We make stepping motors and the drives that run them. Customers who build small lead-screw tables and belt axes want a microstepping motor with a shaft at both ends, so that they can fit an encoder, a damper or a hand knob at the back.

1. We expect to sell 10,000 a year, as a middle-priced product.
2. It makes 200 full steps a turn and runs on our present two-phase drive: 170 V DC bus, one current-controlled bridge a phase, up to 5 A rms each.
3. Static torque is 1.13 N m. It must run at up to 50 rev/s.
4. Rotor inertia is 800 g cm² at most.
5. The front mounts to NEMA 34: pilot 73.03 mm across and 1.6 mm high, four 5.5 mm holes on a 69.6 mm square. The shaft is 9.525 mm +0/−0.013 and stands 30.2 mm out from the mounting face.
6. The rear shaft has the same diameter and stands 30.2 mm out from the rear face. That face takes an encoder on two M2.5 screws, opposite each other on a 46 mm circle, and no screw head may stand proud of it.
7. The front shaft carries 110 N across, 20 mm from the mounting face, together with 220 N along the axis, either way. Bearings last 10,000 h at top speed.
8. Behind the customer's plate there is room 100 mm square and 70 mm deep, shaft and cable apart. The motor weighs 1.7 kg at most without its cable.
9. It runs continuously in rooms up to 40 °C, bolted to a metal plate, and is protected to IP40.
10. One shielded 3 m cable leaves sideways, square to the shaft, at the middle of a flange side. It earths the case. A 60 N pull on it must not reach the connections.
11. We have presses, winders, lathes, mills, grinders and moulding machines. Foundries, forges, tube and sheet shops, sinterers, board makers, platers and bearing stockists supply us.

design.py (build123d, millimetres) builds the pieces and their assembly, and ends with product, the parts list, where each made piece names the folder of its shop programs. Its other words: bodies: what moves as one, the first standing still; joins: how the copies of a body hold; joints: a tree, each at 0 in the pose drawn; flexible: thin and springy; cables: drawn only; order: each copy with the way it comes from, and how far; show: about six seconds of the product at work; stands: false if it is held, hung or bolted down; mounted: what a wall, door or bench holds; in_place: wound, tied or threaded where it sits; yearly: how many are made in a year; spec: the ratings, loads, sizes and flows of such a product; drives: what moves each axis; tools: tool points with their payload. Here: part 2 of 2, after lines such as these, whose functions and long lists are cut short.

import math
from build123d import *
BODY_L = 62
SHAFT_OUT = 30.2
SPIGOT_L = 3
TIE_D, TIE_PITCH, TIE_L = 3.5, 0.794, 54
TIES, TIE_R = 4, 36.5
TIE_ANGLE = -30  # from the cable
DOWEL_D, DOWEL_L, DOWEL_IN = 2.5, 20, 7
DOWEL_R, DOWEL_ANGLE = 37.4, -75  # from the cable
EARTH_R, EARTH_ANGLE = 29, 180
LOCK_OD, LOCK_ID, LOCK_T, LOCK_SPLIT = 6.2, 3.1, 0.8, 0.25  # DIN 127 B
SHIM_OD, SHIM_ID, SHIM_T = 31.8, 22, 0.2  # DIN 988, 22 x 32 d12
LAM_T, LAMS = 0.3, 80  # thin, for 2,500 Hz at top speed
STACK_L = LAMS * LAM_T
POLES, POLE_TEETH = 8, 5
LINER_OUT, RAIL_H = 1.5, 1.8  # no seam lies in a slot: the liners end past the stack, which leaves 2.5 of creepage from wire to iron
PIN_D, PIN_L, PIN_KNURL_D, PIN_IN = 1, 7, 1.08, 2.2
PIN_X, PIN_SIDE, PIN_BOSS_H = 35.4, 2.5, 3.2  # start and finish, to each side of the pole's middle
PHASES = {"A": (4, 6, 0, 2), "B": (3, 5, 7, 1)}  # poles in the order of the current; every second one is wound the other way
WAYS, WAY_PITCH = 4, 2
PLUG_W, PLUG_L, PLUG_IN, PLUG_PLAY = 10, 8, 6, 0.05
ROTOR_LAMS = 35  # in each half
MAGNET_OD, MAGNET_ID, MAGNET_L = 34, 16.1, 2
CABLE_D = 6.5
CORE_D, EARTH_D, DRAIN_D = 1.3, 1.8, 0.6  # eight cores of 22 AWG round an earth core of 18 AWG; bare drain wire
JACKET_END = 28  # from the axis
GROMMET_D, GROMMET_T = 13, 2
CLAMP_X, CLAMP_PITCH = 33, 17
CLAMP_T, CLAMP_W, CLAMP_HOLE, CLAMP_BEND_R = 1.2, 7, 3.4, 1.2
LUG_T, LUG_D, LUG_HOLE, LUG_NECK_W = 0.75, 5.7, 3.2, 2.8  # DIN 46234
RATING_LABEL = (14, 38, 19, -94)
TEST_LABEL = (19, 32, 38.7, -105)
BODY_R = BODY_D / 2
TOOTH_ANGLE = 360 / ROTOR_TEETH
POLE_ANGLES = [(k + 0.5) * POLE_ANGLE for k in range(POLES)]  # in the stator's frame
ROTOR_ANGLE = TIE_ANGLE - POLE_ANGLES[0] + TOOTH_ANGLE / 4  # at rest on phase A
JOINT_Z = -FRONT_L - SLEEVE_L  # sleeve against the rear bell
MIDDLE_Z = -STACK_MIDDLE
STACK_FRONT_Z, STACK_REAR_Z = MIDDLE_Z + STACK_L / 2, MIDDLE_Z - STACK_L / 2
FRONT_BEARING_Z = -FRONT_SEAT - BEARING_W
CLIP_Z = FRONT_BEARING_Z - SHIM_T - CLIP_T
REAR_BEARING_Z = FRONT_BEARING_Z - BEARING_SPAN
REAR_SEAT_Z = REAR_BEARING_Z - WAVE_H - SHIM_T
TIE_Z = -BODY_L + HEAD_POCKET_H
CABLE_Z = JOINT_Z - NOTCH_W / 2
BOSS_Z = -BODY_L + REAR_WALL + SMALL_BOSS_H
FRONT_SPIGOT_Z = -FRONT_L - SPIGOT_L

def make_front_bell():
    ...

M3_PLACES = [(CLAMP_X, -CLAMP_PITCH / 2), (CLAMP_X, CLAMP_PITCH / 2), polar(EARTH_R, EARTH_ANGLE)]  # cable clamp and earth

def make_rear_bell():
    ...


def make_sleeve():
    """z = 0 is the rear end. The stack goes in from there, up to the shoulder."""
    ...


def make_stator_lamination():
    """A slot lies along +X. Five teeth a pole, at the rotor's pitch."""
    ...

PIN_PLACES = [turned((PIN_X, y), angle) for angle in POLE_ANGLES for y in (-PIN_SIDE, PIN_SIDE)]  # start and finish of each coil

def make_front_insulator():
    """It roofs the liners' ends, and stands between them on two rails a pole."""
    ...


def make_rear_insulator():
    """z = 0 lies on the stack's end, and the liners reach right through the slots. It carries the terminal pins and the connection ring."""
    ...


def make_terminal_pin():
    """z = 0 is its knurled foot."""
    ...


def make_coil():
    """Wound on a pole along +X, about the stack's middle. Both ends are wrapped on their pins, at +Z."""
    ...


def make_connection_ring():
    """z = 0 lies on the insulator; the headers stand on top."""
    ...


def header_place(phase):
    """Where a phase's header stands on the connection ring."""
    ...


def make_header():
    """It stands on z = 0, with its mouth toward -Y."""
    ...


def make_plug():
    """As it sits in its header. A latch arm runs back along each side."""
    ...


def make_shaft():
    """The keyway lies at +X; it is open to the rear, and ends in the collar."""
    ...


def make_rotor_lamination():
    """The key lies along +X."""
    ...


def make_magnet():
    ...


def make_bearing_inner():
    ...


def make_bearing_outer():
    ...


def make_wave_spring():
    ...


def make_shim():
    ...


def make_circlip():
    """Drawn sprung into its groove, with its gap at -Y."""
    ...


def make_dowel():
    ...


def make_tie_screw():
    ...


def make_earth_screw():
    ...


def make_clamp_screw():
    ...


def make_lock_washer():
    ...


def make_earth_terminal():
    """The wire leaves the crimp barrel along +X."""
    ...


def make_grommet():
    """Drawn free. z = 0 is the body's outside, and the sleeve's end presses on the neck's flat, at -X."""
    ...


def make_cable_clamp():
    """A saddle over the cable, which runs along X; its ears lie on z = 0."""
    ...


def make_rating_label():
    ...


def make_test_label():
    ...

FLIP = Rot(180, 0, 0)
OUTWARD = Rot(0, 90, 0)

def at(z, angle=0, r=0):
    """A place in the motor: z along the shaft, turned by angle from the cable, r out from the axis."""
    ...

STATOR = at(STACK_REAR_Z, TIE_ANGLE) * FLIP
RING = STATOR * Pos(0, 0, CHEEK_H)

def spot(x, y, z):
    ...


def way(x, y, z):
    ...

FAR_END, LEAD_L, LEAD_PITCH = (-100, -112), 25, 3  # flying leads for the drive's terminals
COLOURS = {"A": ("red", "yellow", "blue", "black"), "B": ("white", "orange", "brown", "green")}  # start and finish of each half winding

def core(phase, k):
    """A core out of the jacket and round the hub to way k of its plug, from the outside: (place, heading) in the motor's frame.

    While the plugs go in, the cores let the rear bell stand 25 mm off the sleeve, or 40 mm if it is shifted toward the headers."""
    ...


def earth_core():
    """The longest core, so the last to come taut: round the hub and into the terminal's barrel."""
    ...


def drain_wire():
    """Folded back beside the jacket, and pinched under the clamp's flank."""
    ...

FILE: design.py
def in_cable(across=0, up=0):
    """Points beside and above the cable's axis: out of the grommet, down to the floor, and round the first turn of its coil."""
    floor, points = CABLE_D / 2, []
    lying = [([-57.5, -59, 39.2], [-0.4, -0.8, -0.45]), ([-75.5, -76, 26.8], [-0.7, -0.56, -0.44]), ([-94, -91, 14.5], [-0.72, -0.52, -0.45]),
             ([-130, -99, floor], [-1, 0.15, 0]), ([-174, -35, floor], [0, 1, 0]), ([-146, 12, floor], [1, 0, 0]), ([-117, -11, floor], [0.37, -0.93, 0]),
             ([-106, -54, floor], [0.19, -0.98, 0]), ([-102, -85, floor], [0.1, -1, 0]), ([*FAR_END, floor], [0, -1, 0])]
    for place, heading in [(spot(x, 0, CABLE_Z), way(1, 0, 0)) for x in (JACKET_END, BODY_R + GROMMET_T)] + lying:
        section = Plane(place, x_dir=(-heading[1], heading[0], 0), z_dir=heading)
        points.append(["frame", [round(v, 3) for v in section.from_local_coords((across, up))], heading])
    return points


def wires():
    """The cores and the drain wire, each from its plug, terminal or clamp through the jacket to a flying lead on the floor."""
    inside = [(EARTH_D, "#9acd32 plastic", earth_core()), (DRAIN_D, "tin", drain_wire()),
              *[(CORE_D, COLOURS[phase][k] + " plastic", core(phase, k)) for phase in PHASES for k in range(WAYS)]]
    for k, (d, finish, points) in enumerate(sorted(inside, key=lambda wire: wire[2][0][0][::-1])):
        _, y, z = points[0][0]
        lead = ["frame", [FAR_END[0] + (k - len(inside) // 2) * LEAD_PITCH, FAR_END[1] - LEAD_L, d / 2], [0, -1, 0]]
        back = [["frame", spot(*place), way(*-Vector(heading))] for place, heading in reversed(points[1:])]
        yield {"d": d, "finish": finish, "through": back + in_cable(z - CABLE_Z, -y) + [lead]}


if __name__ == "__main__":
    stator_lamination, rotor_lamination, coil, pin = make_stator_lamination(), make_rotor_lamination(), make_coil(), make_terminal_pin()
    inner, outer, shim, header, plug = make_bearing_inner(), make_bearing_outer(), make_shim(), make_header(), make_plug()
    dowel, tie_screw, clamp_screw = make_dowel(), make_tie_screw(), make_clamp_screw()
    halves = [at(MIDDLE_Z, ROTOR_ANGLE), at(MIDDLE_Z, ROTOR_ANGLE) * FLIP]
    assembly = Compound(children=[
        at(0) * make_front_bell(),  # Front bell-1
        at(JOINT_Z) * make_sleeve(),  # Sleeve-1
        at(JOINT_Z) * make_rear_bell(),  # Rear bell-1
        *[STATOR * Pos(0, 0, k * LAM_T - STACK_L) * stator_lamination for k in range(LAMS)],  # Stator lamination
        at(STACK_FRONT_Z + RAIL_H, TIE_ANGLE) * make_front_insulator(),  # Front insulator-1
        STATOR * make_rear_insulator(),  # Rear insulator-1
        *[STATOR * Pos(x, y, PIN_BOSS_H - PIN_IN) * pin for x, y in PIN_PLACES],  # Terminal pin
        *[STATOR * Pos(0, 0, -STACK_L / 2) * Rot(0, 0, angle) * coil for angle in POLE_ANGLES],  # Coil
        RING * make_connection_ring(),  # Connection ring-1
        *[RING * header_place(phase) * header for phase in PHASES],  # Header
        *[RING * header_place(phase) * plug for phase in PHASES],  # Plug
        at(0, ROTOR_ANGLE) * make_shaft(),  # Shaft-1
        *[half * Pos(0, 0, MAGNET_L / 2 + k * LAM_T) * rotor_lamination for half in halves for k in range(ROTOR_LAMS)],  # Rotor lamination
        at(MIDDLE_Z - MAGNET_L / 2) * make_magnet(),  # Magnet-1
        *[at(z) * inner for z in (FRONT_BEARING_Z, REAR_BEARING_Z)],  # Bearing inner ring
        *[at(z) * outer for z in (FRONT_BEARING_Z, REAR_BEARING_Z)],  # Bearing outer ring
        *[at(z) * shim for z in (FRONT_BEARING_Z - SHIM_T, REAR_SEAT_Z)],  # Shim
        at(CLIP_Z) * make_circlip(),  # Circlip-1
        at(REAR_SEAT_Z + SHIM_T) * make_wave_spring(),  # Wave spring-1
        *[at(z, DOWEL_ANGLE, DOWEL_R) * dowel for z in (FRONT_SPIGOT_Z + DOWEL_IN - DOWEL_L, JOINT_Z + SPIGOT_L - DOWEL_IN)],  # Dowel
        *[at(TIE_Z, TIE_ANGLE + 360 / TIES * k, TIE_R) * FLIP * tie_screw for k in range(TIES)],  # Tie screw
        at(BOSS_Z, EARTH_ANGLE, EARTH_R) * Rot(0, 0, -90) * make_earth_terminal(),  # Earth terminal-1
        at(BOSS_Z + LUG_T, EARTH_ANGLE, EARTH_R) * make_lock_washer(),  # Lock washer-1
        at(BOSS_Z + LUG_T + LOCK_T, EARTH_ANGLE, EARTH_R) * make_earth_screw(),  # Earth screw-1
        at(CABLE_Z, 0, BODY_R) * OUTWARD * make_grommet(),  # Grommet-1
        at(BOSS_Z, 0, CLAMP_X) * make_cable_clamp(),  # Cable clamp-1
        *[at(BOSS_Z + CLAMP_T) * Pos(x, y) * clamp_screw for x, y in M3_PLACES[:2]],  # Clamp screw
        at(-RATING_LABEL[2], RATING_LABEL[3]) * make_rating_label(),  # Rating label-1
        at(-TEST_LABEL[2], TEST_LABEL[3]) * make_test_label(),  # Test label-1
    ])

LAMINATIONS = [f"Stator lamination-{k + 1}" for k in range(LAMS)]
ROTOR_HALVES = [[f"Rotor lamination-{half * ROTOR_LAMS + k + 1}" for k in range(ROTOR_LAMS)] for half in (0, 1)]  # from the magnet outward
PINS = [f"Terminal pin-{k + 1}" for k in range(len(PIN_PLACES))]
COILS = [f"Coil-{k + 1}" for k in range(POLES)]
TIE_SCREWS = [f"Tie screw-{k + 1}" for k in range(TIES)]
FRONT, REAR = [1, 0, 0], [-1, 0, 0]


def stacked(sheets, side):
    return [{"put": sheets[:1]}, *[{"put": [a], "from": side, "travel": 10} for a in sheets[1:]]]


product = {
    "name": "Double-shaft hybrid stepping motor, frame 34",
    "yearly": 10000,
    "pieces": {
        "Front bell": {"folder": "front_bell", "material": "aluminium A380", "finish": "cast aluminium"},
        "Rear bell": {"folder": "rear_bell", "material": "aluminium A380", "finish": "cast aluminium"},
        "Sleeve": {"folder": "sleeve", "material": "mild steel S235", "finish": "black paint"},
        "Stator lamination": {"folder": "stator_lamination", "material": "electrical steel NO30", "finish": "dark grey steel"},
        "Front insulator": {"folder": "front_insulator", "material": "PA6-GF30 V0", "finish": "#e6dfc4 plastic"},
        "Rear insulator": {"folder": "rear_insulator", "material": "PA6-GF30 V0", "finish": "#e6dfc4 plastic"},
        "Connection ring": {"folder": "connection_ring", "material": "FR4", "finish": "green plastic"},
        "Shaft": {"folder": "shaft", "material": "stainless steel 303", "finish": "stainless steel"},
        "Rotor lamination": {"folder": "rotor_lamination", "material": "electrical steel NO30", "finish": "bright steel"},
        "Grommet": {"folder": "grommet", "material": "rubber EPDM", "finish": "black rubber"},
        "Cable clamp": {"folder": "cable_clamp", "material": "galvanised steel DX51D", "finish": "zinc steel"},
        "Coil": {"bought": "enamelled copper winding wire 0.56 mm, grade 2, class F, 48 turns", "material": "copper", "finish": "copper", "grams": 9.3},
        "Terminal pin": {"bought": "bobbin terminal pin 1 x 7, knurled foot, tinned", "material": "phosphor bronze", "finish": "tin", "grams": 0.05},
        "Header": {"bought": "Molex Pico-Lock 2.0 header 205338-0004, 4 ways, side entry, 250 V, 105 C", "material": "PA9T", "finish": "black plastic", "grams": 0.25},
        "Plug": {"bought": "Molex Pico-Lock 2.0 plug with latches, 4 crimp contacts 22 AWG, 250 V, 5 A, 105 C", "material": "pa66", "finish": "natural white nylon", "grams": 0.25},
        "Magnet": {"bought": "ring magnet 34 x 16.1 x 2, neodymium N35SH, 150 C, oriented along its axis, unmagnetised", "material": "neodymium", "finish": "nickel", "grams": 10.5},
        "Bearing inner ring": {"bought": "BEARING 6201", "grams": 10},  # two halves of one greased 6201-2Z C3
        "Bearing outer ring": {"bought": "BEARING 6201", "grams": 27},
        "Wave spring": {"bought": "wave spring washer for bearing 6201, 31.6 x 26.4 x 0.4, 50 N", "material": "spring steel", "finish": "bright steel", "grams": 0.744, "flexible": True},
        "Shim": {"bought": "shim ring 22 x 32 x 0.2, steel, DIN 988", "material": "steel strip, cold rolled", "finish": "steel", "grams": 0.65},
        "Circlip": {"bought": "bore circlip DIN 472 32 x 1.2, groove 33.7 x 1.3", "material": "spring steel", "finish": "blackened spring steel", "grams": 2.277, "flexible": True},
        "Dowel": {"bought": "ISO2338 2.5x20"},
        "Tie screw": {"bought": "pan head machine screw #6-32 UNC x 2 1/8 in, cross recess, with locking patch, ASME B18.6.3", "material": "steel", "finish": "zinc steel", "grams": 3.5,
                      "threads": [{"male": True, "d": TIE_D, "pitch": TIE_PITCH, "from": [0, 0, 0], "to": [0, 0, -TIE_L]}]},
        "Earth screw": {"bought": "ISO7045 M3x6"},
        "Clamp screw": {"bought": "ISO7045 M3x6"},
        "Lock washer": {"bought": "spring lock washer M3, DIN 127 B, 3.1 x 6.2 x 0.8", "material": "zinc steel", "finish": "zinc steel", "grams": 0.11},
        "Earth terminal": {"bought": "crimp ring terminal M3, bare, 0.5-1.5 mm2, DIN 46234", "material": "copper, tinned", "finish": "tin", "grams": 0.42},
        "Rating label": {"bought": "self-adhesive polyester label 38 x 14", "material": "PET", "finish": "white plastic", "grams": 0.07},
        "Test label": {"bought": "self-adhesive polyester label 32 x 19", "material": "PET", "finish": "#f3ecd8 plastic", "grams": 0.08},
    },
    "bodies": {"frame": ["Front bell-1"], "rotor": ["Shaft-1", *ROTOR_HALVES[0], *ROTOR_HALVES[1], "Magnet-1", "Bearing inner ring-1", "Bearing inner ring-2"]},
    "joins": [
        *[[a, b, "glue"] for stack in (LAMINATIONS, *ROTOR_HALVES) for a, b in zip(stack, stack[1:])],  # bonding varnish, baked under pressure
        *[[a, "Sleeve-1", "glue"] for a in LAMINATIONS[5:]],  # retaining compound
        *[[a, "Shaft-1", "glue"] for a in ROTOR_HALVES[0][:-4] + ROTOR_HALVES[1]],
        *[["Magnet-1", half[0], "glue"] for half in ROTOR_HALVES],
        *[[a, b, "tie"] for a in COILS for b in ("Front insulator-1", "Rear insulator-1")],  # wound on, then varnished
        *[[a, "Rear insulator-1", "press"] for a in PINS],
        *[[a, b, "solder"] for k, a in enumerate(PINS) for b in (COILS[k // 2], "Connection ring-1")],
        *[[f"Header-{k}", "Connection ring-1", "solder"] for k in (1, 2)],
        *[[f"Plug-{k}", f"Header-{k}", "snap"] for k in (1, 2)],
        *[[f"Bearing inner ring-{k}", "Shaft-1", "press"] for k in (1, 2)],
        ["Dowel-1", "Front bell-1", "press"], ["Dowel-2", "Rear bell-1", "press"],
        ["Rating label-1", "Sleeve-1", "glue"], ["Test label-1", "Sleeve-1", "glue"],
    ],
    "joints": [{"name": "rotor", "type": "hinge", "on": "frame", "moves": "rotor", "at": spot(0, 0, MIDDLE_Z), "axis": FRONT}],
    # All eight coils pull on both rotor halves, and the torque is that at rest: it falls to about half at full speed
    "drives": [{"joint": "rotor", "by": ["Coil-1", "Rotor lamination-1"], "rated": 1.13, "peak": 1.13, "speed": 18000, "brake": False}],
    "tools": [{"on": "Shaft-1", "at": spot(0, 0, 20), "payload_kg": 11}],
    # Supply: the drive (a cabinet of its own, with the fuse; 120 V AC in, 170 V DC bus) has one chopping bridge for each phase: 2.4 A rms
    # with the half windings in series, 4.8 A in parallel, so 2.4 A rms and 3.4 A peak in every 22 AWG core, contact and 2 oz track.
    # Phase A, plug 1: red to yellow (poles 4, 6), blue to black (0, 2). Phase B, plug 2: white to orange (3, 5), brown to green (7, 1).
    # Earth: the green and yellow core, 0.82 mm2 and 0.07 ohm in 3 m, has a screw of its own in the rear bell; the bare spigots and the
    # tie screws earth the rest. The foil's drain wire is pinched under the cable clamp.
    # There is no brake, encoder or sensor; limit switches and the stop button cut the drive.
    "cables": [{"d": CABLE_D, "finish": "#9aa09c plastic", "through": in_cable()}, *wires()],
    "order": [
        {"group": "liners", "steps": [{"put": ["Rear insulator-1"]}, {"put": PINS, "from": REAR, "travel": 10}]},
        {"group": "wound stack", "steps": [
            *stacked(LAMINATIONS, REAR),
            {"put": ["@liners"], "from": REAR, "travel": 30},
            {"put": ["Front insulator-1"], "from": FRONT, "travel": 10},
            *[{"put": [a], "in_place": "wound"} for a in COILS]]},  # the winder wraps both ends on their pins, and these are dip-soldered
        {"group": "ring", "steps": [{"put": ["Connection ring-1"]}, {"put": ["Header-1", "Header-2"], "from": REAR, "travel": 10}]},
        {"group": "stator", "steps": [
            {"put": ["Sleeve-1"]},
            # The bare stack is bonded in on a mandrel. Then the coils are trickle-varnished and baked, with pins, holes and spigot bores
            # masked. Last the stack's bore is honed to size, true to both spigot bores within 0.01, washed and oiled.
            {"put": ["@wound stack"], "from": REAR, "travel": 50},
            {"put": ["@ring"], "from": REAR, "travel": 15}]},  # its pegs lead it onto the pins, which are soldered from the open side
        {"group": "front half", "steps": stacked(ROTOR_HALVES[0], FRONT)},
        {"group": "rear half", "steps": stacked(ROTOR_HALVES[1], REAR)},
        {"group": "front end", "steps": [
            {"put": ["Front bell-1"]},
            {"put": ["Dowel-1"], "from": REAR, "travel": 15},
            {"put": ["Bearing inner ring-1", "Bearing outer ring-1"], "from": REAR, "travel": 20},
            {"put": ["Shim-1"], "from": REAR, "travel": 15},
            {"put": ["Circlip-1"], "from": REAR, "travel": 15}]},
        {"group": "rotor", "steps": [
            {"put": ["Shaft-1"]},
            {"put": ["@front half"], "from": REAR, "travel": 85},
            {"put": ["Magnet-1"], "from": REAR, "travel": 75},
            # Both keys lie on the same flank while the bond cures. Then the teeth are ground between the shaft's centres, to 0.01 run-out.
            {"put": ["@rear half"], "from": REAR, "travel": 70},
            {"put": ["Bearing inner ring-2", "Bearing outer ring-2"], "from": REAR, "travel": 50},
            {"put": ["@front end"], "from": FRONT, "travel": 65}]},  # pressed by the inner ring, through the bell's hole
        {"group": "rear end", "steps": [
            {"put": ["Rear bell-1"]},
            {"put": ["Dowel-2"], "from": FRONT, "travel": 15},
            {"put": ["Grommet-1"], "from": FRONT, "travel": 20},  # on the cable, whose plugs and terminal are crimped on
            {"put": ["Cable clamp-1"], "from": FRONT, "travel": 15},
            {"put": ["Clamp screw-1", "Clamp screw-2"], "from": FRONT, "travel": 15},
            {"put": ["Earth terminal-1"], "from": FRONT, "travel": 15},
            {"put": ["Lock washer-1"], "from": FRONT, "travel": 15},
            {"put": ["Earth screw-1"], "from": FRONT, "travel": 15}]},
        {"put": ["@stator"]},
        *[{"put": [f"Plug-{k + 1}"], "from": way(*-Vector(core(phase, 0)[-1][1])), "travel": PLUG_IN + 1} for k, phase in enumerate(PHASES)],
        {"put": ["@rear end"], "from": REAR, "travel": 20},  # no shaft is in its way yet
        {"put": ["Shim-2"], "from": FRONT, "travel": 60},
        {"put": ["Wave spring-1"], "from": FRONT, "travel": 60},
        {"put": ["@rotor"], "from": FRONT, "travel": 90},
        {"put": TIE_SCREWS, "from": REAR, "travel": 65},  # then the closed motor is magnetised
        {"put": ["Rating label-1", "Test label-1"], "from": [0, 0, 1], "travel": 15},
    ],
    "show": [*[{"move": {"rotor": k * TOOTH_ANGLE / 4}, "seconds": 0.25} for k in (1, 2, 3, 4)], {"move": {"rotor": 90}, "seconds": 0.8},
             {"move": {"rotor": 810}, "seconds": 2.2, "steady": True}, {"move": {"rotor": 0}, "seconds": 2}],
    "stands": False,
    "mounted": ["Front bell-1"],
    "spec": {
        "grams": 1460,
        "size": [BODY_L + 2 * SHAFT_OUT, None, None],
        "mates": [["Front bell-1", "NEMA 34"]],
        # Losses in series: 18 W in hot copper at rest, up to 31 W with the iron's at speed. Bolted to a metal plate the case then rises about 39 K.
        # The jacket's 80 C is the case's limit, so full duty ends at 40 C. The parallel connection takes half duty at speed.
        # Headers, plugs and cores, which lie on the connection ring and run warmer than the case, bear 105 C.
        "volts": 170, "watts": 31, "ip": 40,
        "loads": [{"on": "Shaft-1", "newtons": 110, "way": [0, 0, -1], "at": spot(0, 0, 20)},
                  *[{"on": "Shaft-1", "newtons": 220, "way": thrust, "at": spot(0, 0, SHAFT_OUT)} for thrust in (FRONT, REAR)],
                  {"joint": "rotor", "newton_metres": 1.13}],
    },
}
